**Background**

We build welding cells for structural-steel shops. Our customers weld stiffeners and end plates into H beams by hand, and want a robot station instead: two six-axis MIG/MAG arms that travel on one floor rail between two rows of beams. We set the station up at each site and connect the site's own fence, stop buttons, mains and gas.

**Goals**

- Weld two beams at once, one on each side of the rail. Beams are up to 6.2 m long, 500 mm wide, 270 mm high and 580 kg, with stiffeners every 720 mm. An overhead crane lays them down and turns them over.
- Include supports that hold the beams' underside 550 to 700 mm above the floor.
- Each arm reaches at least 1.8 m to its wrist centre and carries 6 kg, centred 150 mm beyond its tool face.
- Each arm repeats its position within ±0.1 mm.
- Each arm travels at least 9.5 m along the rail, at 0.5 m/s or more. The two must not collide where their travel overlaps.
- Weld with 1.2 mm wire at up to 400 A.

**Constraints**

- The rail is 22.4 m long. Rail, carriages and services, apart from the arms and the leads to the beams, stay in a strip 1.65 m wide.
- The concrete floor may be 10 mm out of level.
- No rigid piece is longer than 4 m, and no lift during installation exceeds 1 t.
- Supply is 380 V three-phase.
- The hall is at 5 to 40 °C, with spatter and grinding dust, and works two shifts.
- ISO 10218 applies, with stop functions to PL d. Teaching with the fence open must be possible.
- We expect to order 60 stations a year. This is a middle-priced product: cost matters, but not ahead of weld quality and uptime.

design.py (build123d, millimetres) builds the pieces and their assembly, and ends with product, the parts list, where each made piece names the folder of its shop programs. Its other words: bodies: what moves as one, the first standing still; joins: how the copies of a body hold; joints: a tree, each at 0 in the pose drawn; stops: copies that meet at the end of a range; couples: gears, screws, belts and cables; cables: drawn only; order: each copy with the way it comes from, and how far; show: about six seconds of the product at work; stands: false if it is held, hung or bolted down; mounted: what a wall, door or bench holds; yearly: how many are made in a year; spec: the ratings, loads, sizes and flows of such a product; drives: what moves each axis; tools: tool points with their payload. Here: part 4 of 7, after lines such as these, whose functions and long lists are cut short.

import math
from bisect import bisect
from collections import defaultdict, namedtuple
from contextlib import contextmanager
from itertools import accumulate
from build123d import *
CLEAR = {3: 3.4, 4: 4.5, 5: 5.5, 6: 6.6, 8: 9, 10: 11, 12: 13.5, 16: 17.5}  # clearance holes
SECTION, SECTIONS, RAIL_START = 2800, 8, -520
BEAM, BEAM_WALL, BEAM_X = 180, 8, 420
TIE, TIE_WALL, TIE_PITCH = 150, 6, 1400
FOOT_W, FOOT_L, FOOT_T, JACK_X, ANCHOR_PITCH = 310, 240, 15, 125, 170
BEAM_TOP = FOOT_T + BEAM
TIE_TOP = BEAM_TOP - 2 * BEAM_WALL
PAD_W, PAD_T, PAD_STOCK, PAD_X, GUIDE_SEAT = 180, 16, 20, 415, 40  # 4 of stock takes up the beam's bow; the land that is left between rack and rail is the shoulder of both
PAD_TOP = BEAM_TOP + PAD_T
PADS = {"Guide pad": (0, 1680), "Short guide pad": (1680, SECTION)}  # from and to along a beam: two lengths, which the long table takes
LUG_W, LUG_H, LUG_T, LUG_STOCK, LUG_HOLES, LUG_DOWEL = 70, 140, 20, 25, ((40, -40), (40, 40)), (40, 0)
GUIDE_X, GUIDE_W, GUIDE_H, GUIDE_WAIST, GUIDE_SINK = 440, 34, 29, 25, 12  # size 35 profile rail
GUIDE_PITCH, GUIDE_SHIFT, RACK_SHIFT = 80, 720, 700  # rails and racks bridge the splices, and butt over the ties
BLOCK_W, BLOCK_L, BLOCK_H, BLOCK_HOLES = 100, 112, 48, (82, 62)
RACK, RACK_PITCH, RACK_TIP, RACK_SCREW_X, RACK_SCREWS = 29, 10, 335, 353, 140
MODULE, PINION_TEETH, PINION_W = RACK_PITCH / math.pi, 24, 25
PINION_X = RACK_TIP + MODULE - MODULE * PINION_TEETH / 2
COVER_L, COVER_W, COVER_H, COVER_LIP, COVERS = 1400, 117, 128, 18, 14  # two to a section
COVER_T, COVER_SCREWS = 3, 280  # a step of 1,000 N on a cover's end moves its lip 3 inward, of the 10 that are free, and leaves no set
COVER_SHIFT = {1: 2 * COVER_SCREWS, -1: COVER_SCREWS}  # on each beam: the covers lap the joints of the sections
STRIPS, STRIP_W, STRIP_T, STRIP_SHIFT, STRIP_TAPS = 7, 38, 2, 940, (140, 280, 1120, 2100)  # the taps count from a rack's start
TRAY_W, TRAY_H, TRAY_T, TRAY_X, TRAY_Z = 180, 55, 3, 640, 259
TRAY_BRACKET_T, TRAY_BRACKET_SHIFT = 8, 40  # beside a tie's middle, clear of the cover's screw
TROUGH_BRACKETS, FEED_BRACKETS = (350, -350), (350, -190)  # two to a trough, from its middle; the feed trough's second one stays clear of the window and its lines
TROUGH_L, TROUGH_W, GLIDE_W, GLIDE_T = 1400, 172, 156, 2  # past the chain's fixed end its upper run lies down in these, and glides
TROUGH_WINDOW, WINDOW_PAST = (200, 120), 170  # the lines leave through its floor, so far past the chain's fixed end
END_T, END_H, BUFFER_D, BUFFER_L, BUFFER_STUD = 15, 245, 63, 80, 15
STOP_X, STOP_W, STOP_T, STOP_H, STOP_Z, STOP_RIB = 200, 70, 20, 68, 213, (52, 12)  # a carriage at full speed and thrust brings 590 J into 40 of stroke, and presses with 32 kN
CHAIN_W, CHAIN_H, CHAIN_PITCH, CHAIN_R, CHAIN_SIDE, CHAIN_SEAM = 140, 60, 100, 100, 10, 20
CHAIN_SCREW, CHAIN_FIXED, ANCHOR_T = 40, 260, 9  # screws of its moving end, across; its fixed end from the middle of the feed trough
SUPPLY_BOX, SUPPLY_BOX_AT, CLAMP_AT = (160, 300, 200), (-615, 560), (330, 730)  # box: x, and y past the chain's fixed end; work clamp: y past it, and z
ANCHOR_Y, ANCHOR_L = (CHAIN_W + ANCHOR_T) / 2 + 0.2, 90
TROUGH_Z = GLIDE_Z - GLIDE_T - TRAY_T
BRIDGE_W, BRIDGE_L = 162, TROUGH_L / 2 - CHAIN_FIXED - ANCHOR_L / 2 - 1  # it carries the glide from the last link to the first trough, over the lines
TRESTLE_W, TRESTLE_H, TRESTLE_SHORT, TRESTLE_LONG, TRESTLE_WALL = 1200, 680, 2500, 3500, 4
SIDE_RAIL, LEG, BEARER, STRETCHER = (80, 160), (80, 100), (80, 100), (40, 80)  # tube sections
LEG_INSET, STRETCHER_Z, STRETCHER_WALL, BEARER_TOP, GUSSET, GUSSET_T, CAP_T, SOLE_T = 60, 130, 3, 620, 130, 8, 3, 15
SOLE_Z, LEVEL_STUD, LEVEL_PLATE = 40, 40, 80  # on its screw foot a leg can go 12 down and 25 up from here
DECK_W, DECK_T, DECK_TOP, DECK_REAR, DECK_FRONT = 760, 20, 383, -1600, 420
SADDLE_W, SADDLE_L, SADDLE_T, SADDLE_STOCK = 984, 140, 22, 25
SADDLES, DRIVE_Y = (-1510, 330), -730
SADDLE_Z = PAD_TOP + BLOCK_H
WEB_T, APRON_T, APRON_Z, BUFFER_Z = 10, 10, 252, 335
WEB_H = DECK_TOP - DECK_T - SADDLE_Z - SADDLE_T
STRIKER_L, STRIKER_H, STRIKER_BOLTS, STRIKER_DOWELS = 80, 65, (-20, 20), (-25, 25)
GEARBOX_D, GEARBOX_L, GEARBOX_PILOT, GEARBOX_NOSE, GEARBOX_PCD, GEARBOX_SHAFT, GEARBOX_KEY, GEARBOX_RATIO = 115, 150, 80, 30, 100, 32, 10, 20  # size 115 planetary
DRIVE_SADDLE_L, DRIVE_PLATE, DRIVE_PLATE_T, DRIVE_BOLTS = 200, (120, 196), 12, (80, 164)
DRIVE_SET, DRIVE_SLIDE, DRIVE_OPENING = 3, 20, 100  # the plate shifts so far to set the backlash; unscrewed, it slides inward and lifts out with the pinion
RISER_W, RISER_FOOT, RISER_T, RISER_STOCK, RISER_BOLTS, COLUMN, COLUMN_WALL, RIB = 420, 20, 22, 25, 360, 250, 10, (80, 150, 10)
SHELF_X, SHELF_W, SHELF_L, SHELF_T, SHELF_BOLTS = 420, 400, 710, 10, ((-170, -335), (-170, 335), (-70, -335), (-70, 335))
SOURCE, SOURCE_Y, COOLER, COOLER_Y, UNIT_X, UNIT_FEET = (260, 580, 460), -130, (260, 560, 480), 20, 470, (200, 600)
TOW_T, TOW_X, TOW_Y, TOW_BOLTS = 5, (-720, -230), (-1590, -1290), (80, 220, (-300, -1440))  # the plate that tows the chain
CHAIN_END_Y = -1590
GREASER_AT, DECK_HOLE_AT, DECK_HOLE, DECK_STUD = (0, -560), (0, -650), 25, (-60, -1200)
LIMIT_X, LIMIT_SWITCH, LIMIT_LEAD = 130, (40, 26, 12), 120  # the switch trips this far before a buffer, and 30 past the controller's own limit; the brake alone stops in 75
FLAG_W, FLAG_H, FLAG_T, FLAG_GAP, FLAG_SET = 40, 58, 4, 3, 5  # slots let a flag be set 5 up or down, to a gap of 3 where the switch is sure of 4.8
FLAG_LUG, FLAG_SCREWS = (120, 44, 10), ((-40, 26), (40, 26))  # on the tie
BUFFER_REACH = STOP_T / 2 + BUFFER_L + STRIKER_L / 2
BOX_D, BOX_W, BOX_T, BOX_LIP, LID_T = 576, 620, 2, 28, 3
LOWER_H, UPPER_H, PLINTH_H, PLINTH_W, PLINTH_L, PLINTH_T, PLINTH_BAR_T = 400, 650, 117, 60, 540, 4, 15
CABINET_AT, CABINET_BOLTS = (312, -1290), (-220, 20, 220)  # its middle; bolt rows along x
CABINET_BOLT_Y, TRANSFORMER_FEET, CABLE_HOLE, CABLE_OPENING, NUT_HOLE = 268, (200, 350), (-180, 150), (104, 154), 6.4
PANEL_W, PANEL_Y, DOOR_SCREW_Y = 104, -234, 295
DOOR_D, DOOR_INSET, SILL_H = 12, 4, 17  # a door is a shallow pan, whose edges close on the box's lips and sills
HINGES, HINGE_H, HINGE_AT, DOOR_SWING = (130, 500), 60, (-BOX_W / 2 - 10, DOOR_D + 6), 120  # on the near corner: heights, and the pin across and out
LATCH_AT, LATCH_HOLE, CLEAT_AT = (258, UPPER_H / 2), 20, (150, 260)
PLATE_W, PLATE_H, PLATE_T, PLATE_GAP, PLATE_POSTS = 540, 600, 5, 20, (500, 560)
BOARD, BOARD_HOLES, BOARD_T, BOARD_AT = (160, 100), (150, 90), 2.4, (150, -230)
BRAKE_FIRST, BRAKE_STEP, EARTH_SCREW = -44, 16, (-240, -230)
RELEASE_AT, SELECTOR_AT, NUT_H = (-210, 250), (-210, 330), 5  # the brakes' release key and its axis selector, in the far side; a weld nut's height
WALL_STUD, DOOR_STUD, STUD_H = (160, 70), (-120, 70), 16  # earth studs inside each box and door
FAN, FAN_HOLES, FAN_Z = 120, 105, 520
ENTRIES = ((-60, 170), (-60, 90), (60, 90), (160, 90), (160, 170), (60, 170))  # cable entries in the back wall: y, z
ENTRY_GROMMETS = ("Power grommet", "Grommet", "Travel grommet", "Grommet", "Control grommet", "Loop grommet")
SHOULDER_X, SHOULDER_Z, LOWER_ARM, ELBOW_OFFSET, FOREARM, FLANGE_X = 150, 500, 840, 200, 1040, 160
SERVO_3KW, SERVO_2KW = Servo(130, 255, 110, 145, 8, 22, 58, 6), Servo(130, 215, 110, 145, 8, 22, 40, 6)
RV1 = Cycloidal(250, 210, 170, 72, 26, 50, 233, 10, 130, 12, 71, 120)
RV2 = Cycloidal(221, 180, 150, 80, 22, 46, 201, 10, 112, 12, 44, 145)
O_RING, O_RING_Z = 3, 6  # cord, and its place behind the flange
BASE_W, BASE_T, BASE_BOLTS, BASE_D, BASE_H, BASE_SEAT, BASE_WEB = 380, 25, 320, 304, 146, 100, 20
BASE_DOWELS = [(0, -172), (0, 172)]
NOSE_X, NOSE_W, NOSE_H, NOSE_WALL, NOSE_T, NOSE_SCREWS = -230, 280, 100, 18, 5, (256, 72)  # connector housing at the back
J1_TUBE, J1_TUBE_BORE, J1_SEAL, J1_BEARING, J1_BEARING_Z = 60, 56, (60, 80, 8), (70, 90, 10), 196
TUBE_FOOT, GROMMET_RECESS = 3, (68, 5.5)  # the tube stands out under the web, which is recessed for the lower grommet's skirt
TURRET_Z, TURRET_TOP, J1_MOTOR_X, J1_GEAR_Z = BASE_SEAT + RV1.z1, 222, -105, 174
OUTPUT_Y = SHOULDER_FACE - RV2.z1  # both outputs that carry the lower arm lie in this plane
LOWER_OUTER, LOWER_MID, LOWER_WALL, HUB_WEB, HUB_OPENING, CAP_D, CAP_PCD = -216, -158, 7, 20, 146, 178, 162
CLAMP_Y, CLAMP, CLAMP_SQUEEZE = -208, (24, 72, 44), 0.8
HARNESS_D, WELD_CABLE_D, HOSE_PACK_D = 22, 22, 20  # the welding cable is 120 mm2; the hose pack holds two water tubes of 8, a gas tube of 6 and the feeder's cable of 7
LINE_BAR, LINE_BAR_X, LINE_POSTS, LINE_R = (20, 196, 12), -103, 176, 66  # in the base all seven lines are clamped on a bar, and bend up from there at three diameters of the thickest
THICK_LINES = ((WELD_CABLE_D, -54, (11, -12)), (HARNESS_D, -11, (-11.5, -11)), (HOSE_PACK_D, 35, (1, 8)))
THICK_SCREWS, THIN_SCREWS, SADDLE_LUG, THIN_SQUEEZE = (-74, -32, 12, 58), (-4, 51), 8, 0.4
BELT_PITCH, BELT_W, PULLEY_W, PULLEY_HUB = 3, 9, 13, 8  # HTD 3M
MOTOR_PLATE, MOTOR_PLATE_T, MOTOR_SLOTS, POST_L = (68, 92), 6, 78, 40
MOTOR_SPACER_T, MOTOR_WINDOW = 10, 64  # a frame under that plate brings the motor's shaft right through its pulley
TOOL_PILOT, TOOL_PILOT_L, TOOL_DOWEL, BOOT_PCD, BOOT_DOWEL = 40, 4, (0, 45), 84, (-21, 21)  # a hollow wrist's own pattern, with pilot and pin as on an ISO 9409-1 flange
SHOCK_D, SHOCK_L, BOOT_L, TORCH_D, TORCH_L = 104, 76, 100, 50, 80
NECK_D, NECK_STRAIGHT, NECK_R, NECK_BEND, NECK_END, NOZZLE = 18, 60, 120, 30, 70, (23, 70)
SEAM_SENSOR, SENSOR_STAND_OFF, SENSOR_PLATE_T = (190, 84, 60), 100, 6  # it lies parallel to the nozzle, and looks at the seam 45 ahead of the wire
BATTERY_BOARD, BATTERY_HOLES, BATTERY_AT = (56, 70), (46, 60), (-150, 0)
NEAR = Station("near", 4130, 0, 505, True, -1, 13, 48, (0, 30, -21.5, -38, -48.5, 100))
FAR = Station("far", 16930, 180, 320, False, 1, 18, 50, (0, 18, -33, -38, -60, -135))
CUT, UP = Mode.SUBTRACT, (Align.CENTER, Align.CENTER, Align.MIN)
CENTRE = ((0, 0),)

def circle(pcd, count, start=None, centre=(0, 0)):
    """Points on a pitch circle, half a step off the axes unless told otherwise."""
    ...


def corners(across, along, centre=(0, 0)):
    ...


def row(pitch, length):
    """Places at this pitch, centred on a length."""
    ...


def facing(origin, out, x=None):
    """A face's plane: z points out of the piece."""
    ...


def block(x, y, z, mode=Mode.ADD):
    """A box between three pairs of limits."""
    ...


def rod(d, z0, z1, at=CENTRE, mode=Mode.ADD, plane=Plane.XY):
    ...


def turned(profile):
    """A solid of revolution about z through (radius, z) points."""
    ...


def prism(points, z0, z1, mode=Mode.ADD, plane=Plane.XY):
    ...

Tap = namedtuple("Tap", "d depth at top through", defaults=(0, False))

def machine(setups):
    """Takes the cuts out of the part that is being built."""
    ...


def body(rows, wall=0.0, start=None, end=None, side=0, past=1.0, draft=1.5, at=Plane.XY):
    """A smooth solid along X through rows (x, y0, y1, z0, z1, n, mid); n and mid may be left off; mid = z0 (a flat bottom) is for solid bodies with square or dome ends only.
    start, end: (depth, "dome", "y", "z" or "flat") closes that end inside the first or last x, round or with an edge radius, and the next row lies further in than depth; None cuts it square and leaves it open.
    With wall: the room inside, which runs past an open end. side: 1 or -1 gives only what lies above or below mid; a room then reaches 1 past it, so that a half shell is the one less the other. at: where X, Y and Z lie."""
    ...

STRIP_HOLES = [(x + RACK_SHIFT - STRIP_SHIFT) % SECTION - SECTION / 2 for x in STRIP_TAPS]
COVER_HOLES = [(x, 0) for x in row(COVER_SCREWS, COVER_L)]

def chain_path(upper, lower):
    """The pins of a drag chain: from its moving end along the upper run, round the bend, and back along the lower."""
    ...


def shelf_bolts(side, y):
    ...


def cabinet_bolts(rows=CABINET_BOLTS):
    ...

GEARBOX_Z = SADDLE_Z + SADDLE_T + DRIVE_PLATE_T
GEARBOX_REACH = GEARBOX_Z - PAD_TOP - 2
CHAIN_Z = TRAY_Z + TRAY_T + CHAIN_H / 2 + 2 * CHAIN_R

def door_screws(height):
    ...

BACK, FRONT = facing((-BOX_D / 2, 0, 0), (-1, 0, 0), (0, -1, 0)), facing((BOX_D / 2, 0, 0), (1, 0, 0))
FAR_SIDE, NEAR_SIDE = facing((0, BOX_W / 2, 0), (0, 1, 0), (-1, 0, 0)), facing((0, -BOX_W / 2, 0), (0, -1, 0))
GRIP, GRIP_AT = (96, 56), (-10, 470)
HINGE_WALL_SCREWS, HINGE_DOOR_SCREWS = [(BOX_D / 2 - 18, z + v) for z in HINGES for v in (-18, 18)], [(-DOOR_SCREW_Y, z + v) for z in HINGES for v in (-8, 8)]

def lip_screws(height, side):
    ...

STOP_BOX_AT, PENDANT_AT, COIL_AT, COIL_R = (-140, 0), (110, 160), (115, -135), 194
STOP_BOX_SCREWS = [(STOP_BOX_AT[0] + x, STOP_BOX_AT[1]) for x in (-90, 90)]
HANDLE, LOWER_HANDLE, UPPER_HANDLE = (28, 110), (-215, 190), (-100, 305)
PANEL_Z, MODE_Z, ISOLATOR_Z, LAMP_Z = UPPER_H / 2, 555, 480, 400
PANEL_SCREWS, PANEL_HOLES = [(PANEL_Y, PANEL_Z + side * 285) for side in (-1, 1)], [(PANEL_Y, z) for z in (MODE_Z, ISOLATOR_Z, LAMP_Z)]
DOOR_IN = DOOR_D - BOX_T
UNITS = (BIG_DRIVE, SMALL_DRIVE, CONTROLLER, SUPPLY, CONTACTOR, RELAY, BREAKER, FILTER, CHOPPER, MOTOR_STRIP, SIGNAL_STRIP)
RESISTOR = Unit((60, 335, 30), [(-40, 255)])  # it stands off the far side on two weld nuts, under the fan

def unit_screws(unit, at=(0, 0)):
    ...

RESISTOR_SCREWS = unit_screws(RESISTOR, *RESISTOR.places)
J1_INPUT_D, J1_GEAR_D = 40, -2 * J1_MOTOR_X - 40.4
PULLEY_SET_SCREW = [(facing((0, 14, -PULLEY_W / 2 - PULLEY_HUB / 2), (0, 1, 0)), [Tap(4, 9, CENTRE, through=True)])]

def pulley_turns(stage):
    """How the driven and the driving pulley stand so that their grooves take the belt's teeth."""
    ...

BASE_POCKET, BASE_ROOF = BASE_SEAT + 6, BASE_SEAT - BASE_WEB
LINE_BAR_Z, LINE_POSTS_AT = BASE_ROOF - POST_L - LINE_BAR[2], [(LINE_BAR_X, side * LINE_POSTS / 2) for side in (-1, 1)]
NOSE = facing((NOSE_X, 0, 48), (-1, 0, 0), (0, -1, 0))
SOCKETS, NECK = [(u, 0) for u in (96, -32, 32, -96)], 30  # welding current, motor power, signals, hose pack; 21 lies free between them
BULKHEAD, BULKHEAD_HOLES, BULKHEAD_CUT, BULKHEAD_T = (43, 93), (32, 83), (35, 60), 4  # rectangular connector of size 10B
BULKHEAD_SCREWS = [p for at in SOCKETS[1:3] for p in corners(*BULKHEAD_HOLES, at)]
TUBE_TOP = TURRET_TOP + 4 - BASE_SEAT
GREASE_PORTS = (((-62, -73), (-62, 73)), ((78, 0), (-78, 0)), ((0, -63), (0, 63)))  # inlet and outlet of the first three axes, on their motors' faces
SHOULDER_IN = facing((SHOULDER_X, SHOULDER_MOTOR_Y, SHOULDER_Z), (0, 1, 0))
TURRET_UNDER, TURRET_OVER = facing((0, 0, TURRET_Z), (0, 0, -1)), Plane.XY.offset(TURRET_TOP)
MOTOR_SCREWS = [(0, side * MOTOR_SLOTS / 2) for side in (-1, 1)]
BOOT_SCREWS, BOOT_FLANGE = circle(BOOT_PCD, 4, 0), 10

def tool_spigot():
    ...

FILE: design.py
def make_torch_boot():
    """The torch's metal holder in its insulating boot, with spigot, pin hole and four screw holes."""
    spigot = tool_spigot()
    with BuildPart() as boot:
        add(turned([*spigot, (50, 0), (50, 16), (42, 26), (44, 40), (36, 54), (37, 68), (28, 84), (28, BOOT_L), (spigot[0][0], BOOT_L)]))
        rod(CLEAR[5], 0, BOOT_FLANGE, BOOT_SCREWS, CUT)
        rod(9.5, BOOT_FLANGE, BOOT_L, BOOT_SCREWS, CUT)
        rod(6.02, 0, 9, [BOOT_DOWEL], CUT)
    return boot.part


TORCH_PAD = facing((0, -TORCH_D / 2 - 3, 40), (0, -1, 0))
TORCH_CUTS = [(TORCH_PAD, [Tap(5, 10, [(0, -14), (0, 14)])])]
BEND_START = TORCH_L + NECK_STRAIGHT
NECK_TIP = Pos(NECK_R, 0, BEND_START) * Rot(0, NECK_BEND, 0) * Pos(-NECK_R, 0, NECK_END)


def make_torch_neck():
    knee = (NECK_TIP * Pos(0, 0, -NECK_END)).position
    with BuildPart() as torch:
        add(turned([(0, 0), (TORCH_D / 2, 0), (TORCH_D / 2, 64), (18, 68), (18, TORCH_L), (0, TORCH_L)]))
        block((-12, 12), (-TORCH_D / 2 - 3, 0), (16, 62))
        with BuildLine(Plane.XZ) as path:
            Line((0, TORCH_L), (0, BEND_START))
            RadiusArc((0, BEND_START), (knee.X, knee.Z), NECK_R)
            Line((knee.X, knee.Z), (NECK_TIP.position.X, NECK_TIP.position.Z))
        with BuildSketch(Plane.XY.offset(TORCH_L)):
            Circle(NECK_D / 2)
        sweep(path=path.line)
        machine(TORCH_CUTS)
    return torch.part


def make_nozzle():
    """Gas nozzle round the contact tip, with the wire's stick-out."""
    r, l = NOZZLE[0] / 2, NOZZLE[1]
    with BuildPart() as nozzle:
        add(turned([(0, 0), (r, 0), (r, l - 25), (r - 2.5, l), (r - 4, l), (r - 2, l - 25), (r - 2, 20), (4, 20), (4, l - 8), (2, l - 2), (0.6, l - 2), (0.6, l + 15), (0, l + 15)]))
    return nozzle.part


SENSOR_PLACE = Pos(0, TORCH_PAD.origin.Y - SENSOR_PLATE_T) * NECK_TIP * Pos(0, 0, NOZZLE[1] + 15 - SENSOR_STAND_OFF - SEAM_SENSOR[0])
SENSOR_CUTS = [(facing((0, 0, 0), (0, 1, 0)), [Tap(5, 10, [(-14, -40), (14, -40)])])]


def on_sensor(x, z):
    """A point of the sensor's mounting face, as it lies on the sensor plate."""
    return tuple(TORCH_PAD.to_local_coords((SENSOR_PLACE * Pos(x, 0, z)).position))[:2]


SENSOR_SCREWS = [on_sensor(x, 40) for x in (-14, 14)]


def make_sensor_plate():
    """On the torch's pad; it sets the sensor's middle plane on the wire."""
    with BuildPart() as plate:
        prism([(-12, -26), (12, -26), (12, 40), on_sensor(26, 52), on_sensor(-26, 52), on_sensor(-26, 26), (-12, 40)], 0, SENSOR_PLATE_T)
        rod(CLEAR[5], 0, SENSOR_PLATE_T, [(0, -14), (0, 14), *SENSOR_SCREWS], CUT)
    return plate.part


def make_seam_sensor():
    """Laser line sensor with its spatter shield; its mounting face is y = 0."""
    l, w, h = SEAM_SENSOR
    with BuildPart() as sensor:
        prism([(0, 0), (0, l), (-22, l), (-w, l - 70), (-w, 20), (20 - w, 0)], -h / 2, h / 2, plane=Plane.YZ)
        fillet(sensor.edges().filter_by(Axis.X), 6)
        rod(14, -14, 0, [(0, -30)])
        machine(SENSOR_CUTS)
    return sensor.part


# ================================================================ putting it together
# Socket screws are class 12.9, and go in with thread-locker. The faces that close a grease room or a cover get flange sealant.
PLACES, BODIES, JOINS, JOINTS, COUPLES, DRIVES, STOPS, CABLES, TOOLS, MOUNTED = defaultdict(list), defaultdict(list), [], [], [], [], [], [], [], []
STEPS = [[]]
X, Y, Z, HERE = Vector(1, 0, 0), Vector(0, 1, 0), Vector(0, 0, 1), Location()


def numbers(vector):
    return [round(v, 6) for v in vector]


class Link:
    """A body that moves as one, seen in a frame of its own."""

    def __init__(self, body, frame):
        self.body, self.frame = body, frame

    def at(self, place, body=None):
        return Link(body or self.body, self.frame * (place.location if isinstance(place, Plane) else place))

    def point(self, *xyz):
        return numbers((self.frame * Pos(*xyz)).position)

    def way(self, direction=Z):
        return numbers(((self.frame * Pos(direction)).position - self.frame.position).normalized())

    def lay(self, name, place=HERE):
        """One more copy of a piece."""
        PLACES[name].append(self.at(place).frame)
        BODIES[self.body].append(f"{name}-{len(PLACES[name])}")
        return BODIES[self.body][-1]

    def moves(self, way, travel, aside):
        """The way in; aside is a short first move out of the place."""
        return {"path": [[v * move.length for v in self.way(move)] for move in (aside, way * travel)]} if aside else {"from": self.way(way), "travel": travel}

    def step(self, copies, way=Z, travel=50, aside=None):
        STEPS[-1].append({"put": copies, **(self.moves(way, travel, aside) if STEPS[-1] else {})})
        return copies

    def fit(self, name, place=HERE, way=Z, travel=50, **joins):
        """A copy in a step of its own; weld=other, press=other and so on join it."""
        copy, = self.step([self.lay(name, place)], way, travel)
        JOINS.extend([copy, other, how] for how, others in joins.items() for other in ([others] if isinstance(others, str) else others))
        return copy

    def fit_all(self, name, places, way=Z, travel=50, **joins):
        copies = self.step([self.lay(name, place) for place in places], way, travel)
        JOINS.extend([copy, other, how] for how, other in joins.items() for copy in copies)
        return copies

    def screws(self, name, points, z=0, down=False, sunk=0):
        """Screws whose heads bear at height z, sunk so deep in their holes; they come from above, or from below if down is set."""
        return self.fit_all(name, [Pos(x, y, z) * Rot(180 * down, 0, 0) for x, y in points], -Z if down else Z, int(name.rpartition("x")[2]) + 2 + sunk)

    def nuts(self, name, points, z):
        return self.fit_all(name, [Pos(x, y, z) * Rot(180, 0, 0) for x, y in points], -Z, 25)

    @contextmanager
    def group(self, name, way=Z, travel=100, aside=None):
        """What is built aside and then goes in as one."""
        STEPS.append([])
        yield
        STEPS[-2].append({"group": name, "steps": STEPS.pop()})
        STEPS[-1].append({"put": ["@" + name], **(self.moves(way, travel, aside) if any("put" in s for s in STEPS[-1]) else {})})

    def hinge(self, name, on, way=Z, span=None, **more):
        JOINTS.append({"name": name, "type": "hinge", "on": on.body, "moves": self.body, "at": self.point(0, 0, 0), "axis": self.way(way), **({"range": span} if span else {}), **more})


FLOOR = Link("frame", HERE)
ALONG_Y, FLIP = Rot(-90, 0, 0), Rot(180, 0, 0)
TIES = [SECTION / 2 + y for y in row(TIE_PITCH, SECTION)]
# Each chain's lower run lies in two trays. Past 3.5 m its upper run lies down, on the lower run's last metre and then on the strips of the troughs, and rises again over the last 2 m to the carriage.
TRAYS, FEED_SECTIONS, TROUGH_SECTIONS = {-1: (0, 1), 1: (6, 7)}, {-1: 2, 1: 5}, {-1: (2, 3), 1: (4, 5)}
GUIDE_NAMES = {SECTION: "Guide rail", GUIDE_SHIFT: "Short guide rail", SECTION - GUIDE_SHIFT: "End guide rail"}
RACK_NAMES = {SECTION: "Rack", RACK_SHIFT: "Short rack", SECTION - RACK_SHIFT: "End rack"}
# Section and tie of each carriage's rear (-1) and front (1) stop. The two runs overlap; there the controllers admit one carriage at a time.
TRAVEL_STOPS = {"near": {-1: (0, TIES[1]), 1: (4, TIES[1])}, "far": {-1: (7, TIES[0]), 1: (3, TIES[0])}}


def beside(side, x, z, y=SECTION / 2):
    """Along a beam, with +y outward."""
    return Pos(side * x, y, z) * Rot(0, 0, -90 * side)


def chain_end(station):
    """The floor under the rail's middle, level with the fixed end of a carriage's chain and turned like that carriage."""
    return carriage_link(station).at(Pos(0, CHAIN_END_Y + (station.chain_lower - station.chain_upper) * CHAIN_PITCH, 0), "frame")


RAIL_STUD = facing((-BEAM_X - BEAM / 2, SUPPLY_BOX_AT[1] + SUPPLY_BOX[1] / 2 + 120, 145), (-1, 0, 0))


def rail_section(k):
    """One welded, milled and painted section, levelled on the floor, and dowelled and bolted to the last."""
    rail, troughs, flags = FLOOR.at(Pos(0, RAIL_START + k * SECTION, 0)), [], []
    with rail.group(f"rail section {k + 1}", Z, 400):
        beams = {-1: rail.fit("Side beam", Pos(-BEAM_X, 0, FOOT_T + BEAM / 2) * ALONG_Y)}
        ties = [rail.fit("Tie", Pos(BEAM / 2 - BEAM_X, y, TIE_TOP - TIE / 2) * Rot(0, 90, 0), X, weld=beams[-1]) for y in TIES]
        beams[1] = rail.fit("Side beam", Pos(BEAM_X, 0, FOOT_T + BEAM / 2) * ALONG_Y, X, weld=ties)
        for side, beam in beams.items():
            MOUNTED.extend(rail.fit_all("Foot", [Pos(side * BEAM_X, y, 0) * Rot(0, 0, 90 - 90 * side) for y in TIES], -Z, weld=beam))
            for pad in PADS:
                rail.fit(pad, beside(side, PAD_X, BEAM_TOP), weld=beam)
            for end, y in ((-1, 0), (1, SECTION)):
                if 0 <= k + end < SECTIONS:
                    lug = facing((side * (BEAM_X - BEAM / 2), y - end * LUG_T, FOOT_T + BEAM / 2), (0, end, 0), (-side, 0, 0))
                    LUGS[k, end, side] = rail.fit("Splice lug", lug, -side * X, weld=beam)
                else:
                    rail.fit("End plate", facing((side * BEAM_X, y + end * END_T, FOOT_T), (0, -end, 0), (end, 0, 0)), end * Y, weld=beam)
            on_beam = lambda y, shift=TRAY_BRACKET_SHIFT: facing((side * (BEAM_X + BEAM / 2), y + side * shift, TRAY_Z), (0, -side, 0), (side, 0, 0))
            if k in TRAYS[side]:
                brackets = rail.fit_all("Tray bracket", [on_beam(y) for y in TIES], side * X, weld=beam)
                rail.fit("Tray", beside(side, TRAY_X, TRAY_Z), weld=brackets)
            for y in TIES * (k in TROUGH_SECTIONS[side]):
                feed = (k, y) == (FEED_SECTIONS[side], TIES[side > 0])
                brackets = rail.fit_all("Tray bracket" if feed else "Trough bracket", [on_beam(y, shift) for shift in (FEED_BRACKETS if feed else TROUGH_BRACKETS)], side * X, weld=beam)
                floor = rail.at(beside(side, TRAY_X, (TRAY_Z if feed else TROUGH_Z) + TRAY_T, y))
                trough = floor.fit("Feed trough" if feed else "Trough", Pos(0, 0, -TRAY_T), weld=brackets)
                troughs.append((floor, trough, feed and floor.fit("Glide bridge", Pos((TROUGH_L - BRIDGE_L) / 2, 0), travel=150, weld=trough)))
        for station, side in ((NEAR, 1), (FAR, -1)):
            for end, (section, y) in TRAVEL_STOPS[station.name].items():
                if section == k:
                    tie, way = ties[TIES.index(y)], side * end
                    flags.append(rail.at(facing((side * (LIMIT_X - FLAG_W / 2), y, TIE_TOP), (-side, 0, 0), (0, -side, 0))))
                    flags[-1].fit("Flag lug", way=Y, weld=tie)
                    seat = rail.at(facing((side * STOP_X, y + way * STOP_T / 2, TIE_TOP), (0, -way, 0), (way, 0, 0)))
                    seat.fit("Stop rib", facing((0, 0, 0), (1, 0, 0), (0, 0, -1)), Y, weld=[tie, seat.fit("Travel stop", way=Y, weld=tie)])
                    BUFFERS[station.name, end] = seat.fit("Buffer", Pos(0, STOP_Z - TIE_TOP, STOP_T), travel=20)
            stud = chain_end(station).at(RAIL_STUD).point(0, 0, 0)
            if (stud[1] - RAIL_START) // SECTION == k:
                FLOOR.at(facing(stud, (-side, 0, 0))).fit("Earth stud", travel=20, weld=beams[-side])
    for floor, trough, bridge in troughs:
        if bridge:
            floor.fit("Window guard", Pos(CHAIN_FIXED + WINDOW_PAST, 0), -Z, 10, press=trough)
            floor.fit("Short glide strip", Pos((TROUGH_L - BRIDGE_L) / 2, 0, CHAIN_H - GLIDE_T), travel=150, glue=bridge)
        else:
            floor.fit("Glide strip", travel=150, glue=trough)
    for lug in flags:
        lug.fit("Limit flag")
        lug.screws("Bolt M8x20", FLAG_SCREWS, FLAG_T)
    rail.screws("Bolt M16x30", [(side * (BEAM_X + JACK_X), y) for side in (-1, 1) for y in TIES], 30)  # jack screws
    if k:
        splice = rail.at(facing((0, -LUG_T, FOOT_T + BEAM / 2), (0, -1, 0)))
        holes = [(side * (BEAM_X - BEAM / 2 - x), z) for side in (-1, 1) for x, z in LUG_HOLES]
        for side in (-1, 1):
            splice.fit("Dowel 12x30", Pos(side * (BEAM_X - BEAM / 2 - LUG_DOWEL[0]), LUG_DOWEL[1], -LUG_T - 15), travel=40, press=[LUGS[k - 1, 1, side], LUGS[k, -1, side]])
        splice.screws("Bolt M16x65", holes)
        splice.nuts("Lock nut M16", holes, -2 * LUG_T)


def lengths(first):
    """Start and length of each rail or rack in a run that begins with a shorter one."""
    ends = [0, *range(first, SECTION * SECTIONS, SECTION), SECTION * SECTIONS]
    return [(RAIL_START + a, b - a) for a, b in zip(ends, ends[1:])]


def guideways():
    """Guide rails and racks, pushed against the pads' lands and screwed down; the blocks slide on from the open end of their rail."""
    for side, first in ((-1, GUIDE_SHIFT), (1, SECTION - GUIDE_SHIFT)):
        blocks = [carriage_link(station).at(Pos(side * GUIDE_X * (1 - station.turn / 90), y, PAD_TOP)) for station in (NEAR, FAR) for y in (*SADDLES, DRIVE_Y)]
        for start, length in lengths(first):
            guide = FLOOR.at(beside(side, GUIDE_X, PAD_TOP, start + length / 2))
            guide.fit(GUIDE_NAMES[length])
            guide.screws("Screw M8x30", [(x, 0) for x in row(GUIDE_PITCH, length)], GUIDE_H - GUIDE_SINK)
            for seat in sorted(blocks, key=lambda seat: seat.frame.position.Y):
                if start < seat.frame.position.Y < start + length:
                    FLOOR.step([seat.lay("Guide block", Rot(0, 0, 90))], Y, round(start + length + BLOCK_L - seat.frame.position.Y))
    for start, length in lengths(RACK_SHIFT):
        rack = FLOOR.at(beside(-1, RACK_TIP, PAD_TOP, start + length / 2))
        rack.fit(RACK_NAMES[length])
        rack.screws("Screw M8x30", [(x, RACK_SCREW_X - RACK_TIP) for x in row(RACK_SCREWS, length)], RACK - GUIDE_SINK)


def rack_covers():
    for k in range(STRIPS):
        strip = FLOOR.at(beside(-1, RACK_SCREW_X, PAD_TOP + RACK, RAIL_START + STRIP_SHIFT + (k + 0.5) * SECTION))
        strip.fit("Rack cover")
        strip.screws("Button screw M5x10", [(x, 0) for x in STRIP_HOLES], STRIP_T)


def guide_covers():
    for side in (-1, 1):
        for k in range(COVERS):
            cover = FLOOR.at(beside(side, PAD_X + PAD_W / 2, BEAM_TOP + PAD_T / 2, RAIL_START + COVER_SHIFT[side] + (k + 0.5) * COVER_L))
            cover.fit("Guide cover", travel=150)
            cover.at(facing((0, COVER_T, 0), (0, 1, 0))).screws("Button screw M6x12", COVER_HOLES)


def trestle(number, x, y, length):
    frame, long = FLOOR.at(Pos(x, y, 0)), "Long " * (length == TRESTLE_LONG)
    half, under = (TRESTLE_W - SIDE_RAIL[0]) / 2, TRESTLE_H - SIDE_RAIL[1]
    legs_y = (LEG_INSET, length / 2, length - LEG_INSET)
    with frame.group(f"trestle {number}", Z, 100):
        bearers = []
        for side in (-1, 1):
            rail = frame.fit((long + "side rail").capitalize(), Pos(side * half, CAP_T, TRESTLE_H - SIDE_RAIL[1] / 2) * ALONG_Y, X, weld=bearers)
            for way, v in ((-Y, 0), (Y, length - CAP_T)):
                frame.fit("Rail cap", Pos(side * half, v, TRESTLE_H - SIDE_RAIL[1] / 2) * ALONG_Y, way, weld=rail)
            legs = frame.fit_all("Leg", [Pos(side * half, v, SOLE_Z + SOLE_T) for v in legs_y], -Z, weld=rail)
            for leg, v in zip(legs, legs_y):
                frame.fit("Sole", Pos(side * half, v, SOLE_Z), -Z, weld=leg)
            for k in (0, 1):
                frame.fit((long + "stretcher").capitalize(), Pos(side * half, legs_y[k] + LEG[1] / 2, STRETCHER_Z) * ALONG_Y, side * X, 100, weld=legs[k:k + 2])
                for leg, way in ((k, 1), (k + 1, -1)):
                    frame.fit("Gusset", facing((side * half, legs_y[leg] + way * LEG[1] / 2, under), (-way, 0, 0), (0, way, 0)), side * X, 100, weld=[legs[leg], rail])
            if side < 0:
                places = [LEG_INSET + k * (length - 2 * LEG_INSET) / 4 for k in range(5)]
                bearers = frame.fit_all("Bearer", [Pos(SIDE_RAIL[0] / 2 - half, v, BEARER_TOP - BEARER[1] / 2) * Rot(0, 90, 0) * Rot(0, 0, 90) for v in places], X, weld=rail)
            for k in (0, 2):
                frame.fit("Gusset", facing((side * (half - LEG[0] / 2), legs_y[k], under), (0, -side, 0), (-side, 0, 0)), (k - 1) * Y, 100, weld=[legs[k], bearers[2 * k]])
        MOUNTED.extend(frame.fit_all("Levelling foot", [Pos(side * half, v, SOLE_Z) * FLIP for side in (-1, 1) for v in legs_y], -Z))  # a trestle only stands on the floor by its weight
    return bearers


def carriage_link(station):
    return Link(f"{station.name} carriage", Pos(0, station.y, 0) * Rot(0, 0, station.turn))


def servo(name, size, seat, joint, turn=0):
    """A motor whose face lies on the seat's plane, with its rotor on a hinge of its own."""
    rotor = seat.at(Rot(0, 0, turn), joint + " rotor")
    rotor.hinge(joint + " rotor", seat)
    MOTORS[joint] = seat
    return rotor, seat.step([seat.lay(name + " case"), rotor.lay(name + " rotor")], -Z, size.reach + 10)


def servo_screws(seat, size):
    seat.screws("Screw M8x25" if size.screw == 8 else "Screw M5x12", circle(size.pcd, 4), -0.1 * size.frame, down=True)


def drive(joint, pair, rated, peak, speed, **more):
    DRIVES.append({"joint": joint, "by": pair, "rated": rated, "peak": peak, "speed": speed, "brake": True, **more})


def reduces(follows, joint, ratio, between):
    COUPLES.append({"follows": follows, "drive": joint, "ratio": ratio, "between": between, "unit": True})


def carriage(station):
    """The welded deck, lowered on the guide blocks, and its drive."""
    deck, joint, sense = carriage_link(station), f"{station.name} travel", 1 - station.turn / 90
    with deck.group(f"{station.name} deck", Z, 200):
        top = deck.fit("Deck", Pos(0, 0, DECK_TOP - DECK_T))
        webs = deck.fit_all("Deck web", [facing((side * (DECK_W - WEB_T) / 2, (DECK_FRONT + DECK_REAR) / 2, SADDLE_Z + SADDLE_T + WEB_H / 2), (1, 0, 0)) for side in (-1, 1)], -Z, weld=top)
        for name, side, y in (("Apron", -1, DECK_REAR), ("Front apron", 1, DECK_FRONT)):
            deck.fit(name, facing((0, y - side * APRON_T / 2, (DECK_TOP - DECK_T + APRON_Z) / 2), (0, -1, 0)), -Z, 150, weld=top)
        saddles = [deck.fit("Drive saddle" if y == DRIVE_Y else "Saddle", Pos(0, y, SADDLE_Z), -Z, weld=webs) for y in (*SADDLES, DRIVE_Y)]
        deck.fit("Earth stud", Pos(*DECK_STUD, DECK_TOP), travel=20, weld=top)
        deck.fit("Deck grommet", Pos(*DECK_HOLE_AT, DECK_TOP), travel=30, press=top)
        deck.at(facing((0, DECK_FRONT, BUFFER_Z), (0, 1, 0))).fit("Buffer", travel=20)
        switch = deck.at(Pos(LIMIT_X, DRIVE_Y, SADDLE_Z))
        switch.fit("Limit switch", way=-Z)
        switch.screws("Screw M4x12", [(-15, 0), (15, 0)], -7, down=True)
        deck.fit_all("Dowel 12x30", [Pos(STOP_X, DRIVE_Y + y, SADDLE_Z - 13) for y in STRIKER_DOWELS], -Z, 25, press=saddles[-1])
        striker = deck.fit("Striker", Pos(STOP_X, DRIVE_Y, SADDLE_Z) * FLIP, -Z)
        deck.screws("Screw M10x80", [(STOP_X + x, DRIVE_Y) for x in STRIKER_BOLTS], SADDLE_Z - STRIKER_H, down=True)
    deck.screws("Screw M10x35", [p for side in (-1, 1) for y in (*SADDLES, DRIVE_Y) for p in corners(*BLOCK_HOLES, (side * GUIDE_X, y))], SADDLE_Z + SADDLE_T)
    box = deck.at(Pos(station.drive * PINION_X, DRIVE_Y, GEARBOX_Z))
    with box.group(f"{joint} drive", Z, 250, -DRIVE_SLIDE * station.drive * X):
        box.fit("Drive plate", Pos(0, 0, -DRIVE_PLATE_T))
        phase = ((station.y + sense * DRIVE_Y - RAIL_START) % RACK_PITCH) / RACK_PITCH * 360 / PINION_TEETH
        shaft = box.at(Rot(0, 0, station.turn + phase), joint + " pinion")
        shaft.hinge(joint + " pinion", deck)
        seat = box.at(Pos(0, 0, GEARBOX_L) * FLIP * Rot(0, 0, 90 + 90 * station.drive))
        sun = seat.at(HERE, joint + " rotor").lay("Gearbox input", FLIP)
        case, output, sun = box.step([box.lay("Gearbox case"), shaft.lay("Gearbox output"), sun], Z, 100)
        box.screws("Screw M8x25", circle(GEARBOX_PCD, 4), -DRIVE_PLATE_T, down=True)
        pinion = shaft.fit("Pinion", Pos(0, 0, -GEARBOX_REACH), -Z)
        shaft.screws("Screw M8x16", CENTRE, -GEARBOX_REACH - 3, down=True)
        rotor, pair = servo("Servo 2 kW", SERVO_2KW, seat, joint)
        servo_screws(seat, SERVO_2KW)
    box.screws("Screw M10x30", corners(*DRIVE_BOLTS))
    ends = {end: sense * (RAIL_START + section * SECTION + tie - station.y) - DRIVE_Y - end * BUFFER_REACH for end, (section, tie) in TRAVEL_STOPS[station.name].items()}
    JOINTS.insert(0, {"name": joint, "type": "slide", "on": "frame", "moves": deck.body, "at": deck.point(GUIDE_X, DRIVE_Y, SADDLE_Z), "axis": deck.way(Y), "range": [ends[-1], ends[1]]})
    STOPS.extend({"joint": joint, "at": at, "between": [striker, BUFFERS[station.name, end]]} for end, at in ends.items())
    rack = f"Rack-{int((station.y + sense * DRIVE_Y - RAIL_START - RACK_SHIFT) // SECTION) + 1}"
    turns = sense * 360 / (PINION_TEETH * RACK_PITCH)
    reduces(joint + " pinion", joint, turns, [pinion, rack])
    reduces(joint + " rotor", joint + " pinion", -GEARBOX_RATIO, [sun, output])
    drive(joint, pair, 3000, 8000, 600)


def panel_device(door, front, rear, z):
    """A switch or lamp through door and switch panel."""
    seat = door.at(Pos(PANEL_Y, z, DOOR_D + BOX_T))
    seat.step([seat.lay(name) for name in front], Z, 20)
    seat.fit(rear, Pos(0, 0, -2 * BOX_T), -Z, 20)


def on_standoffs(seat, name, holes):
    seat.fit_all("Standoff M3x10", [Pos(x, y) for x, y in corners(*holes)], travel=8)
    seat.fit(name, Pos(0, 0, 10), travel=10)
    seat.screws("Screw M3x6", corners(*holes), 10 + BOARD_T)


def weld_nuts(face, points, z, sheet):
    face.fit_all("Weld nut", [Pos(x, y, z) for x, y in points], -Z, 30, weld=sheet)


def welded_box(box, names, height, covered=False):
    """Floor, near side with the back, far side, roof and sills; the lips have nuts if a cover is screwed on them."""
    floor = box.fit("Box floor")
    wall = box.fit(names[0], weld=floor)
    far = box.fit(names[1], way=Y, weld=[floor, wall])
    for end, sheet in ((-1, wall), (1, far)) * covered:
        weld_nuts(box.at(FRONT), lip_screws(height, end), -BOX_T, sheet)
    box.at(NEAR_SIDE).fit("Earth stud", Pos(*WALL_STUD, -BOX_T) * FLIP, -Z, 20, weld=wall)
    lid = box.fit(names[2], Pos(0, 0, height - LID_T), weld=[wall, far])
    sills = [box.at(FRONT).fit("Sill", Pos(0, z), travel=20, weld=plate) for z, plate in ((LID_T + SILL_H / 2, floor), (height - LID_T - SILL_H / 2, lid))]
    return floor, wall, far, lid, sills[0]


def cabinet_link(station):
    return carriage_link(station).at(Pos(*CABINET_AT, DECK_TOP + (PLINTH_H if station.plinth else PLINTH_BAR_T)))


def door_link(station):
    return cabinet_link(station).at(Pos(0, 0, LOWER_H)).at(FRONT, f"{station.name} door")


def resistor_link(station):
    return cabinet_link(station).at(Pos(0, 0, LOWER_H)).at(FAR_SIDE).at(Pos(*RESISTOR.places[0], -BOX_T - NUT_H) * FLIP)


def door_leaf(door, name, handle):
    leaf = door.fit(name)
    door.fit("Earth stud", Pos(*DOOR_STUD, DOOR_IN) * FLIP, -Z, 20, weld=leaf)
    if name == "Upper door":
        weld_nuts(door, PANEL_SCREWS, DOOR_IN, leaf)
    door.fit("Door grip", Pos(*handle, DOOR_D), travel=30, snap=leaf)
    door.fit(name + " seal", way=-Z, travel=20, glue=leaf)
    return leaf

def upper_door(station, far, sill):
    """The controller's door with its switches, hinges and latch."""
    door, name, box = door_link(station), station.name, cabinet_link(station).at(Pos(0, 0, LOWER_H))
    latch = door.at(Pos(*LATCH_AT), f"{name} latch")
    pins = [door.at(Plane((HINGE_AT[0], z, HINGE_AT[1]), (0, 0, 1), (0, 1, 0))) for z in HINGES]
    with door.group(f"{name} upper door", Z, 150):
        leaf = door_leaf(door, "Upper door", UPPER_HANDLE)
        door.fit("Switch panel", Pos(0, 0, DOOR_D))
        door.screws("Button screw M5x10", PANEL_SCREWS, DOOR_D + BOX_T)
        panel_device(door, ["Mode switch"], "Mode switch body", MODE_Z)
        panel_device(door, ["Isolator plate", "Isolator knob"], "Isolator body", ISOLATOR_Z)
        panel_device(door, ["Lamp lens"], "Lamp body", LAMP_Z)
        halves = [door.step([pin.at(HERE, box.body).lay("Hinge bracket"), pin.lay("Hinge leaf")], Z, 80) for pin in pins]
        door.screws("Button screw M5x8", HINGE_DOOR_SCREWS, DOOR_IN, down=True)
        housing, spindle = door.step([door.lay("Latch housing", Pos(*LATCH_AT)), latch.lay("Latch spindle")], Z, 30)
        JOINS.append([housing, leaf, "snap"])
    box.at(NEAR_SIDE).screws("Button screw M5x16", HINGE_WALL_SCREWS, 6)
    cam = latch.fit("Latch cam", way=-Z, travel=10)
    latch.screws("Button screw M5x8", CENTRE, -BOX_T - 3, down=True)
    pins[0].hinge(f"{name} door", box, -Z, [0, DOOR_SWING], after={f"{name} latch": 90}, holds_by=[cam, far])
    latch.hinge(f"{name} latch", door, Z, [0, 90], holds_by=[cam, far])
    STOPS.extend({"joint": f"{name} {joint}", "at": at, "between": pair} for joint, at, pair in (("door", 0, [leaf, sill]), ("door", DOOR_SWING, halves[0]), ("latch", 0, [spindle, housing]), ("latch", 90, [spindle, housing])))


def cabinet(station):
    deck, lower, side = carriage_link(station), cabinet_link(station), station.name
    upper, rows = lower.at(Pos(0, 0, LOWER_H)), cabinet_bolts(CABINET_BOLTS[::2])
    if station.plinth:
        lower.fit_all("Plinth channel", [Pos(0, s * CABINET_BOLT_Y, -PLINTH_H) * Rot(0, 0, 90 + 90 * s) for s in (-1, 1)])
        lower.screws("Screw M8x20", cabinet_bolts(CABINET_BOLTS[:2]), PLINTH_T - PLINTH_H)
    else:
        lower.fit_all("Plinth bar", [Pos(0, s * CABINET_BOLT_Y, -PLINTH_BAR_T) for s in (-1, 1)])
    with lower.group(f"{side} transformer box"):
        floor, wall, vented, ceiling, _ = welded_box(lower, ("Transformer box", "Vent side", "Box floor"), LOWER_H, True)
        lower.fit("Floor guard", Pos(*CABLE_HOLE), travel=15, snap=floor)
        lower.at(FAR_SIDE).fit("Filter mat", Pos(0, LOWER_H / 2, -BOX_T) * FLIP, -Z, 60, glue=vented)
        for grommet, at in zip(ENTRY_GROMMETS, ENTRIES):
            lower.at(BACK).fit(grommet, Pos(*at), travel=10, snap=wall)
        lower.step([lower.lay("Transformer", Pos(0, 0, LID_T))], X, 500, (SILL_H + 5) * Z)
        lower.screws("Bolt M8x20", corners(*TRANSFORMER_FEET), LID_T + 4, sunk=SILL_H)
        lower.nuts("Lock nut M8", corners(*TRANSFORMER_FEET), 0)
    if station.plinth:
        lower.screws("Bolt M8x20", cabinet_bolts(), LID_T, sunk=SILL_H)
        lower.nuts("Lock nut M8", cabinet_bolts(), -PLINTH_T)
    else:
        lower.screws("Screw M8x35", cabinet_bolts(CABINET_BOLTS[:2]), LID_T, sunk=SILL_H)
    with upper.group(f"{side} controller box"):
        _, wall, far, lid, sill = welded_box(upper, ("Controller box", "Fan side", "Box roof"), UPPER_H)
        weld_nuts(upper.at(NEAR_SIDE), HINGE_WALL_SCREWS, -BOX_T, wall)
        upper.at(NEAR_SIDE).fit("Cable cleat", Pos(*CLEAT_AT, -BOX_T) * FLIP, -Z, 30, weld=wall)
        weld_nuts(upper, STOP_BOX_SCREWS, UPPER_H - LID_T, lid)
        weld_nuts(upper.at(FAR_SIDE), RESISTOR_SCREWS, -BOX_T, far)
        upper.at(NEAR_SIDE).fit("Side grip", Pos(*GRIP_AT), travel=30, snap=wall)
        fan = upper.at(FAR_SIDE).at(Pos(-100, FAN_Z))
        fan.fit("Fan", Pos(0, 0, -BOX_T) * FLIP, -Z)
        fan.fit("Fan hood")
        fan.screws("Button screw M4x16", corners(FAN_HOLES, FAN_HOLES), 6)
        plate = upper.at(facing((BOX_T + PLATE_GAP - BOX_D / 2, 0, UPPER_H / 2), (1, 0, 0)))
        with plate.group(f"{side} mounting plate", Z, 600):
            plate.fit("Mounting plate")
            for name, unit in zip(UNIT_NAMES, UNITS):
                plate.fit_all(name, [Pos(x, y, PLATE_T) for x, y in unit.places])
                plate.screws("Button screw M5x8", [p for at in unit.places for p in unit_screws(unit, at)], PLATE_T + 3)
            plate.screws("Screw M5x10", [EARTH_SCREW], PLATE_T)
            on_standoffs(plate.at(Pos(*BOARD_AT, PLATE_T)), "Brake board", BOARD_HOLES)
            plate.fit_all("Plate post", [Pos(x, y, -PLATE_GAP) for x, y in corners(*PLATE_POSTS)], -Z)
            plate.screws("Button screw M6x12", corners(*PLATE_POSTS), PLATE_T)
        upper.at(BACK).screws("Button screw M6x12", corners(*PLATE_POSTS, (0, UPPER_H / 2)))
        resistor = resistor_link(station)
        resistor.step([resistor.lay("Braking resistor")], -X, 400, 60 * Z)
        resistor.step([resistor.lay("Button screw M5x8", Pos(x, y, 3)) for x, y in unit_screws(RESISTOR)], -X, 400, 60 * Z)
        for name, at in (("Release key", RELEASE_AT), ("Brake selector", SELECTOR_AT)):
            seat = upper.at(FAR_SIDE).at(Pos(*at))
            seat.fit(name, travel=20)
            seat.step([seat.lay(name + " body", Pos(0, 0, -BOX_T))], -X, 200, -60 * Z)
        roof = upper.at(Pos(*STOP_BOX_AT, UPPER_H))
        roof.step([roof.lay("Stop box"), roof.lay("Stop button", Pos(50, 0, 66))])
        upper.screws("Button screw M5x12", STOP_BOX_SCREWS, UPPER_H + 4)
    upper.screws("Bolt M8x20", rows, LID_T, sunk=SILL_H)
    upper.nuts("Lock nut M8", rows, -LID_T)
    upper.fit("Edge guard", Pos(*CABLE_HOLE), travel=15, snap=ceiling)
    cover = lower.at(FRONT)
    with cover.group(f"{side} lower door", Z, 150):
        door_leaf(cover, "Lower door", LOWER_HANDLE)
    cover.screws("Button screw M5x20", door_screws(LOWER_H), DOOR_D)
    upper_door(station, far, sill)
    upper.fit("Pendant", Pos(*PENDANT_AT, UPPER_H), magnet=lid)


def equipment(station):
    """What else rides on the deck."""
    deck, far = carriage_link(station).at(Pos(0, 0, DECK_TOP)), station is FAR
    for side, y, names in ((1, SOURCE_Y, ("Source frame", "Red source case" if far else "Source case")), (-1, COOLER_Y, ("Cooler frame", "Cooler case"))):
        deck.fit("Shelf", Pos(side * SHELF_X, y) * Rot(0, 0, 90 - 90 * side))
        deck.screws("Screw M10x25", shelf_bolts(side, y), SHELF_T)
        deck.step([deck.lay(name, Pos(side * UNIT_X, y, SHELF_T)) for name in names])
        deck.screws("Screw M8x12", corners(*UNIT_FEET, (side * UNIT_X, y)), SHELF_T + 4)
    deck.fit("Greaser", Pos(*GREASER_AT))
    deck.screws("Screw M6x16", [(GREASER_AT[0] + x, GREASER_AT[1]) for x in (-55, 55)], 6)
    with deck.group(f"{station.name} tow plate"):
        deck.fit("Tow bracket", Pos(-TRAY_X, CHAIN_END_Y), weld=deck.fit("Tow plate"))
    deck.screws("Screw M8x20", corners(*TOW_BOLTS), TOW_T)
    chain = carriage_link(station).at(Pos(-TRAY_X, CHAIN_END_Y, CHAIN_Z) * Rot(0, 0, 90))
    tray = chain.at(Pos(chain_path(station.chain_upper, station.chain_lower)[-1][0], 0, TRAY_Z + TRAY_T - CHAIN_Z), "frame")
    name = station.name.capitalize()
    still, anchors = chain.at(HERE, "frame").lay(f"{name} chain fixed run"), [tray.lay(f"{name} chain anchor", Pos(0, side * ANCHOR_Y)) for side in (-1, 1)]
    STEPS[-1].append({"put": [chain.lay(f"{name} drag chain"), still, *anchors], "in_place": "threaded"})
    MOUNTED.append(chain_end(station).fit("Supply box", Pos(*SUPPLY_BOX_AT), -X, 200))
    chain.screws("Button screw M5x10", [(0, -CHAIN_SCREW), (0, CHAIN_SCREW)], 5 - CHAIN_H / 2)
    tray.screws("Button screw M5x10", corners(60, 2 * ANCHOR_Y), -TRAY_T, down=True)


def riser(station):
    foot = carriage_link(station).at(Pos(0, 0, DECK_TOP))
    with foot.group(f"{station.name} riser"):
        plate = foot.fit("Riser foot")
        column = foot.fit("Tall column" if station is NEAR else "Low column", Pos(0, 0, RISER_FOOT), weld=plate)
        top = foot.fit("Riser top", Pos(0, 0, station.riser - RISER_T), weld=column)
        for turn in range(0, 360, 90):
            side = foot.at(Rot(0, 0, turn))
            side.fit("Riser rib", facing((COLUMN / 2, 0, RISER_FOOT), (0, -1, 0)), X, weld=[column, plate])
            side.fit("Riser rib", facing((COLUMN / 2, 60, station.riser - RISER_T), (0, 1, 0)), X, weld=[column, top])
    for pin, at in zip(("Dowel 12x30", "Diamond pin 12x30"), BASE_DOWELS):
        foot.fit(pin, Pos(*at, station.riser - 18), travel=25, press=top)
    foot.screws("Bolt M16x40", corners(RISER_BOLTS, RISER_BOLTS), RISER_FOOT)


Arm = namedtuple("Arm", "base turret lower elbow forearm head tool")


def arm_links(station):
    name, (j1, j2, j3, j4, j5, j6) = station.name, station.joints
    base = carriage_link(station).at(Pos(0, 0, DECK_TOP + station.riser))
    turret = base.at(Rot(0, 0, j1), f"{name} turret")
    lower = turret.at(Pos(SHOULDER_X, 0, SHOULDER_Z) * Rot(0, j2 - 90, 0), f"{name} lower arm")
    elbow = lower.at(Pos(LOWER_ARM, 0, 0) * Rot(0, 90 - j3, 0), f"{name} elbow")
    forearm = elbow.at(Pos(FOREARM, 0, ELBOW_OFFSET) * Rot(j4, 0, 0), f"{name} forearm")
    head = forearm.at(Rot(0, 90 - j5, 0), f"{name} wrist")
    return Arm(base, turret, lower, elbow, forearm, head, head.at(Pos(0, 0, FLANGE_X) * Rot(0, 0, j6), f"{name} torch"))


def cycloidal(axis, rv, case, carrier):
    """A reducer goes into the link that holds its case, from the output's side."""
    with case.group(f"{case.body} {axis} reducer", -Z, 60):
        copies = case.step([case.lay(f"{axis} reducer case"), carrier.lay(f"{axis} reducer carrier")])
        case.fit(f"{axis} O-ring", Pos(0, 0, rv.z1 + O_RING_Z), travel=40)
    case.screws("Screw M10x40" if rv.screw == 10 else "Screw M8x35", circle(rv.pcd, 8), rv.z0, down=True)
    return copies[1]


def geared_servo(joint, name, size, seat, gear, length):
    with seat.group(f"{joint} motor", -Z, size.reach + length + 10):
        rotor, pair = servo(name, size, seat, joint)
        pinion = rotor.fit(gear, travel=60)
        rotor.screws("Screw M6x40" if length > 10 else "Screw M6x12", CENTRE, size.reach + length)
    servo_screws(seat, size)
    return pair, pinion


def strain_wave(joint, sw, case, output, turn, way=Z):
    """The three parts of a strain wave unit; its input shaft has a hinge of its own."""
    axis, shaft = joint[-2:], case.at(turn, joint + " input")
    shaft.hinge(joint + " input", case)
    copies = case.step([case.lay(f"{axis} reducer case"), output.lay(f"{axis} reducer output"), shaft.lay(f"{axis} reducer input")], way, 60)
    reduces(joint + " input", joint, -sw.ratio, copies[:0:-1])
    return shaft


def input_pulley(joint, sw, shaft):
    face = sw.out_z + 1 - sw.length
    pulley = shaft.fit(f"{joint[-2:]} pulley", Pos(0, 0, face - PULLEY_W / 2), -Z)
    shaft.screws(f"Screw M{sw.in_screw}x18", circle(sw.in_pcd, 4), face - PULLEY_W, down=True)
    return pulley


def belt_drive(joint, stage, plane, name, size, pulley, reach, driven, follows, inside=False, turn=0):
    """A motor on its slotted plate, and the belt from it; plane is the belt's, and the motor's face lies reach below it."""
    seat = plane.at(Pos(stage.centres, 0, -reach))
    if not inside:
        seat.fit("Motor spacer", Pos(0, 0, -MOTOR_SPACER_T) * Rot(0, 0, turn), travel=20)
    with seat.group(f"{joint} motor", -Z if inside else Z, 150):
        rotor, pair = servo(name, size, seat, joint, pulley_turns(stage)[1])
        seat.fit("Motor plate" if inside else "Wrist motor plate", Rot(0, 0, turn))
        servo_screws(seat, size)
        driver = rotor.fit(pulley, Pos(0, 0, reach), travel=30)
        rotor.at(Pos(0, 0, reach)).at(PULLEY_SET_SCREW[0][0]).screws("Set screw M4x6", CENTRE, size.shaft / 2 - 8)
    seat.screws("Screw M5x12" if inside else "Screw M5x25", MOTOR_SCREWS, 0 if inside else MOTOR_PLATE_T, down=inside)
    STEPS[-1].append({"put": [belt := plane.lay(f"{joint[-2:]} belt")], "in_place": "threaded"})
    COUPLES.append({"follows": joint + " rotor", "drive": follows, "between": [driver, driven], "belt": belt})
    return pair


def bearing(name, shaft, housing, z, way, on_shaft):
    rings = housing.step([shaft.lay(name + " inner ring", Pos(0, 0, z)), housing.lay(name + " outer ring", Pos(0, 0, z))], way, 70)
    JOINS.append([rings[0], on_shaft, "press"])


def grease_fittings(face, ports):
    for name, at in zip(("Grease nipple", "Grease plug"), ports):
        face.fit(name, Pos(*at), travel=10)


def line_clamp(name, base):
    """The lines are clamped on their bar outside the base, and the bar is then screwed under the web."""
    bar = base.at(Pos(LINE_BAR_X, 0, LINE_BAR_Z))
    base.fit_all("Standoff M5x40", [Pos(x, y, BASE_ROOF) * FLIP for x, y in LINE_POSTS_AT], -Z, 10)
    with bar.group(f"{name} line clamp", -Z, 60):
        bar.fit("Line bar")
        bar.fit("Harness joint", Pos(0, THICK_LINES[1][1], (CLAMP_SQUEEZE - HARNESS_D) / 2), -Z)
        bar.fit("Line saddle", way=-Z)
        bar.screws("Screw M4x16", [(0, y) for y in THICK_SCREWS], -SADDLE_LUG, down=True, sunk=HARNESS_D)
        bar.fit("Lead saddle", Pos(0, 0, LINE_BAR[2]))
        bar.screws("Screw M4x16", [(0, y) for y in THIN_SCREWS], LINE_BAR[2] + SADDLE_LUG, sunk=SADDLE_LUG)
    base.screws("Screw M5x20", LINE_POSTS_AT, LINE_BAR_Z, down=True)


def shoulder(name, arm):
    """Base, turret and lower arm with the first two drives."""
    base, turret, lower = arm[:3]
    with base.group(f"{name} base"):
        casting = base.fit("Base")
        pipe = base.fit("Cable tube", Pos(0, 0, BASE_SEAT), press=casting)
        on_standoffs(base.at(Pos(*BATTERY_AT, BASE_ROOF) * Rot(0, 180, 0)), "Battery board", BATTERY_HOLES)
        nose = base.at(NOSE)
        with nose.group(f"{name} connector plate"):
            nose.fit("Connector plate")
            for kind, at in zip(("Welding coupling", "Power connector", "Signal connector", "Hose pack coupling"), SOCKETS):
                nose.fit(kind, Pos(*at, NOSE_T), travel=25)
            nose.nuts("Coupling nut", SOCKETS[::3], 0)
            nose.screws("Screw M4x8", BULKHEAD_SCREWS, NOSE_T + BULKHEAD_T)
        nose.screws("Button screw M5x12", corners(*NOSE_SCREWS), NOSE_T)
    with turret.group(f"{name} turret", Z, 200):
        casting = turret.fit("Turret")
        turret.fit("Shaft seal", Pos(0, 0, TURRET_TOP - 6 - J1_SEAL[2]), -Z, 80, press=casting)
        wheel = turret.at(Pos(0, 0, BASE_SEAT + RV1.length), f"{name} J1 gear")
        wheel.hinge(f"{name} J1 gear", turret)
        with wheel.group(f"{name} centre gear", -Z, 80):
            centre = wheel.fit("J1 centre gear")
            bearing("Gear bearing", wheel.at(Pos(0, 0, -BASE_SEAT - RV1.length)), turret, J1_BEARING_Z, Z, centre)
        carrier = cycloidal("J1", RV1, turret.at(Pos(0, 0, BASE_SEAT)), base.at(Pos(0, 0, BASE_SEAT)))
    base.screws("Screw M12x40", circle(RV1.out_pcd, 8), BASE_ROOF, down=True)
    base.fit("Tube grommet", Pos(0, 0, BASE_SEAT + TUBE_TOP), travel=15, press=pipe)
    base.fit("Tube grommet", Pos(0, 0, BASE_ROOF - TUBE_FOOT) * FLIP, -Z, 15, press=pipe)
    line_clamp(name, base)
    pair, pinion = geared_servo(f"{name} J1", "Servo 2 kW", SERVO_2KW, turret.at(facing((J1_MOTOR_X, 0, TURRET_TOP), (0, 0, -1), (-1, 0, 0))), "J1 input gear", 3)
    first = J1_GEAR_D / J1_INPUT_D
    reduces(f"{name} J1 gear", f"{name} J1", RV1.ratio / first, [centre, carrier])
    reduces(f"{name} J1 rotor", f"{name} J1 gear", first, [pinion, centre])
    drive(f"{name} J1", pair, 730, 2200, 203)
    output = facing((0, OUTPUT_Y, 0), (0, 1, 0))
    carrier = cycloidal("J2", RV2, turret.at(Pos(SHOULDER_X, 0, SHOULDER_Z)).at(output), lower.at(output))
    pair, pinion = geared_servo(f"{name} J2", "Servo 3 kW", SERVO_3KW, turret.at(facing(SHOULDER_IN.origin, (0, -1, 0), (0, 0, 1))), "J2 input gear", 30)
    reduces(f"{name} J2 rotor", f"{name} J2", RV2.ratio, [pinion, carrier])
    drive(f"{name} J2", pair, 1225, 3060, 203)
    for face, ports in zip((TURRET_OVER, SHOULDER_IN), GREASE_PORTS):
        grease_fittings(turret.at(face), ports)
    lower.fit("Lower arm", way=-Y)
    lower.at(output).screws("Screw M12x40", circle(RV2.out_pcd, 8), -HUB_WEB, down=True)
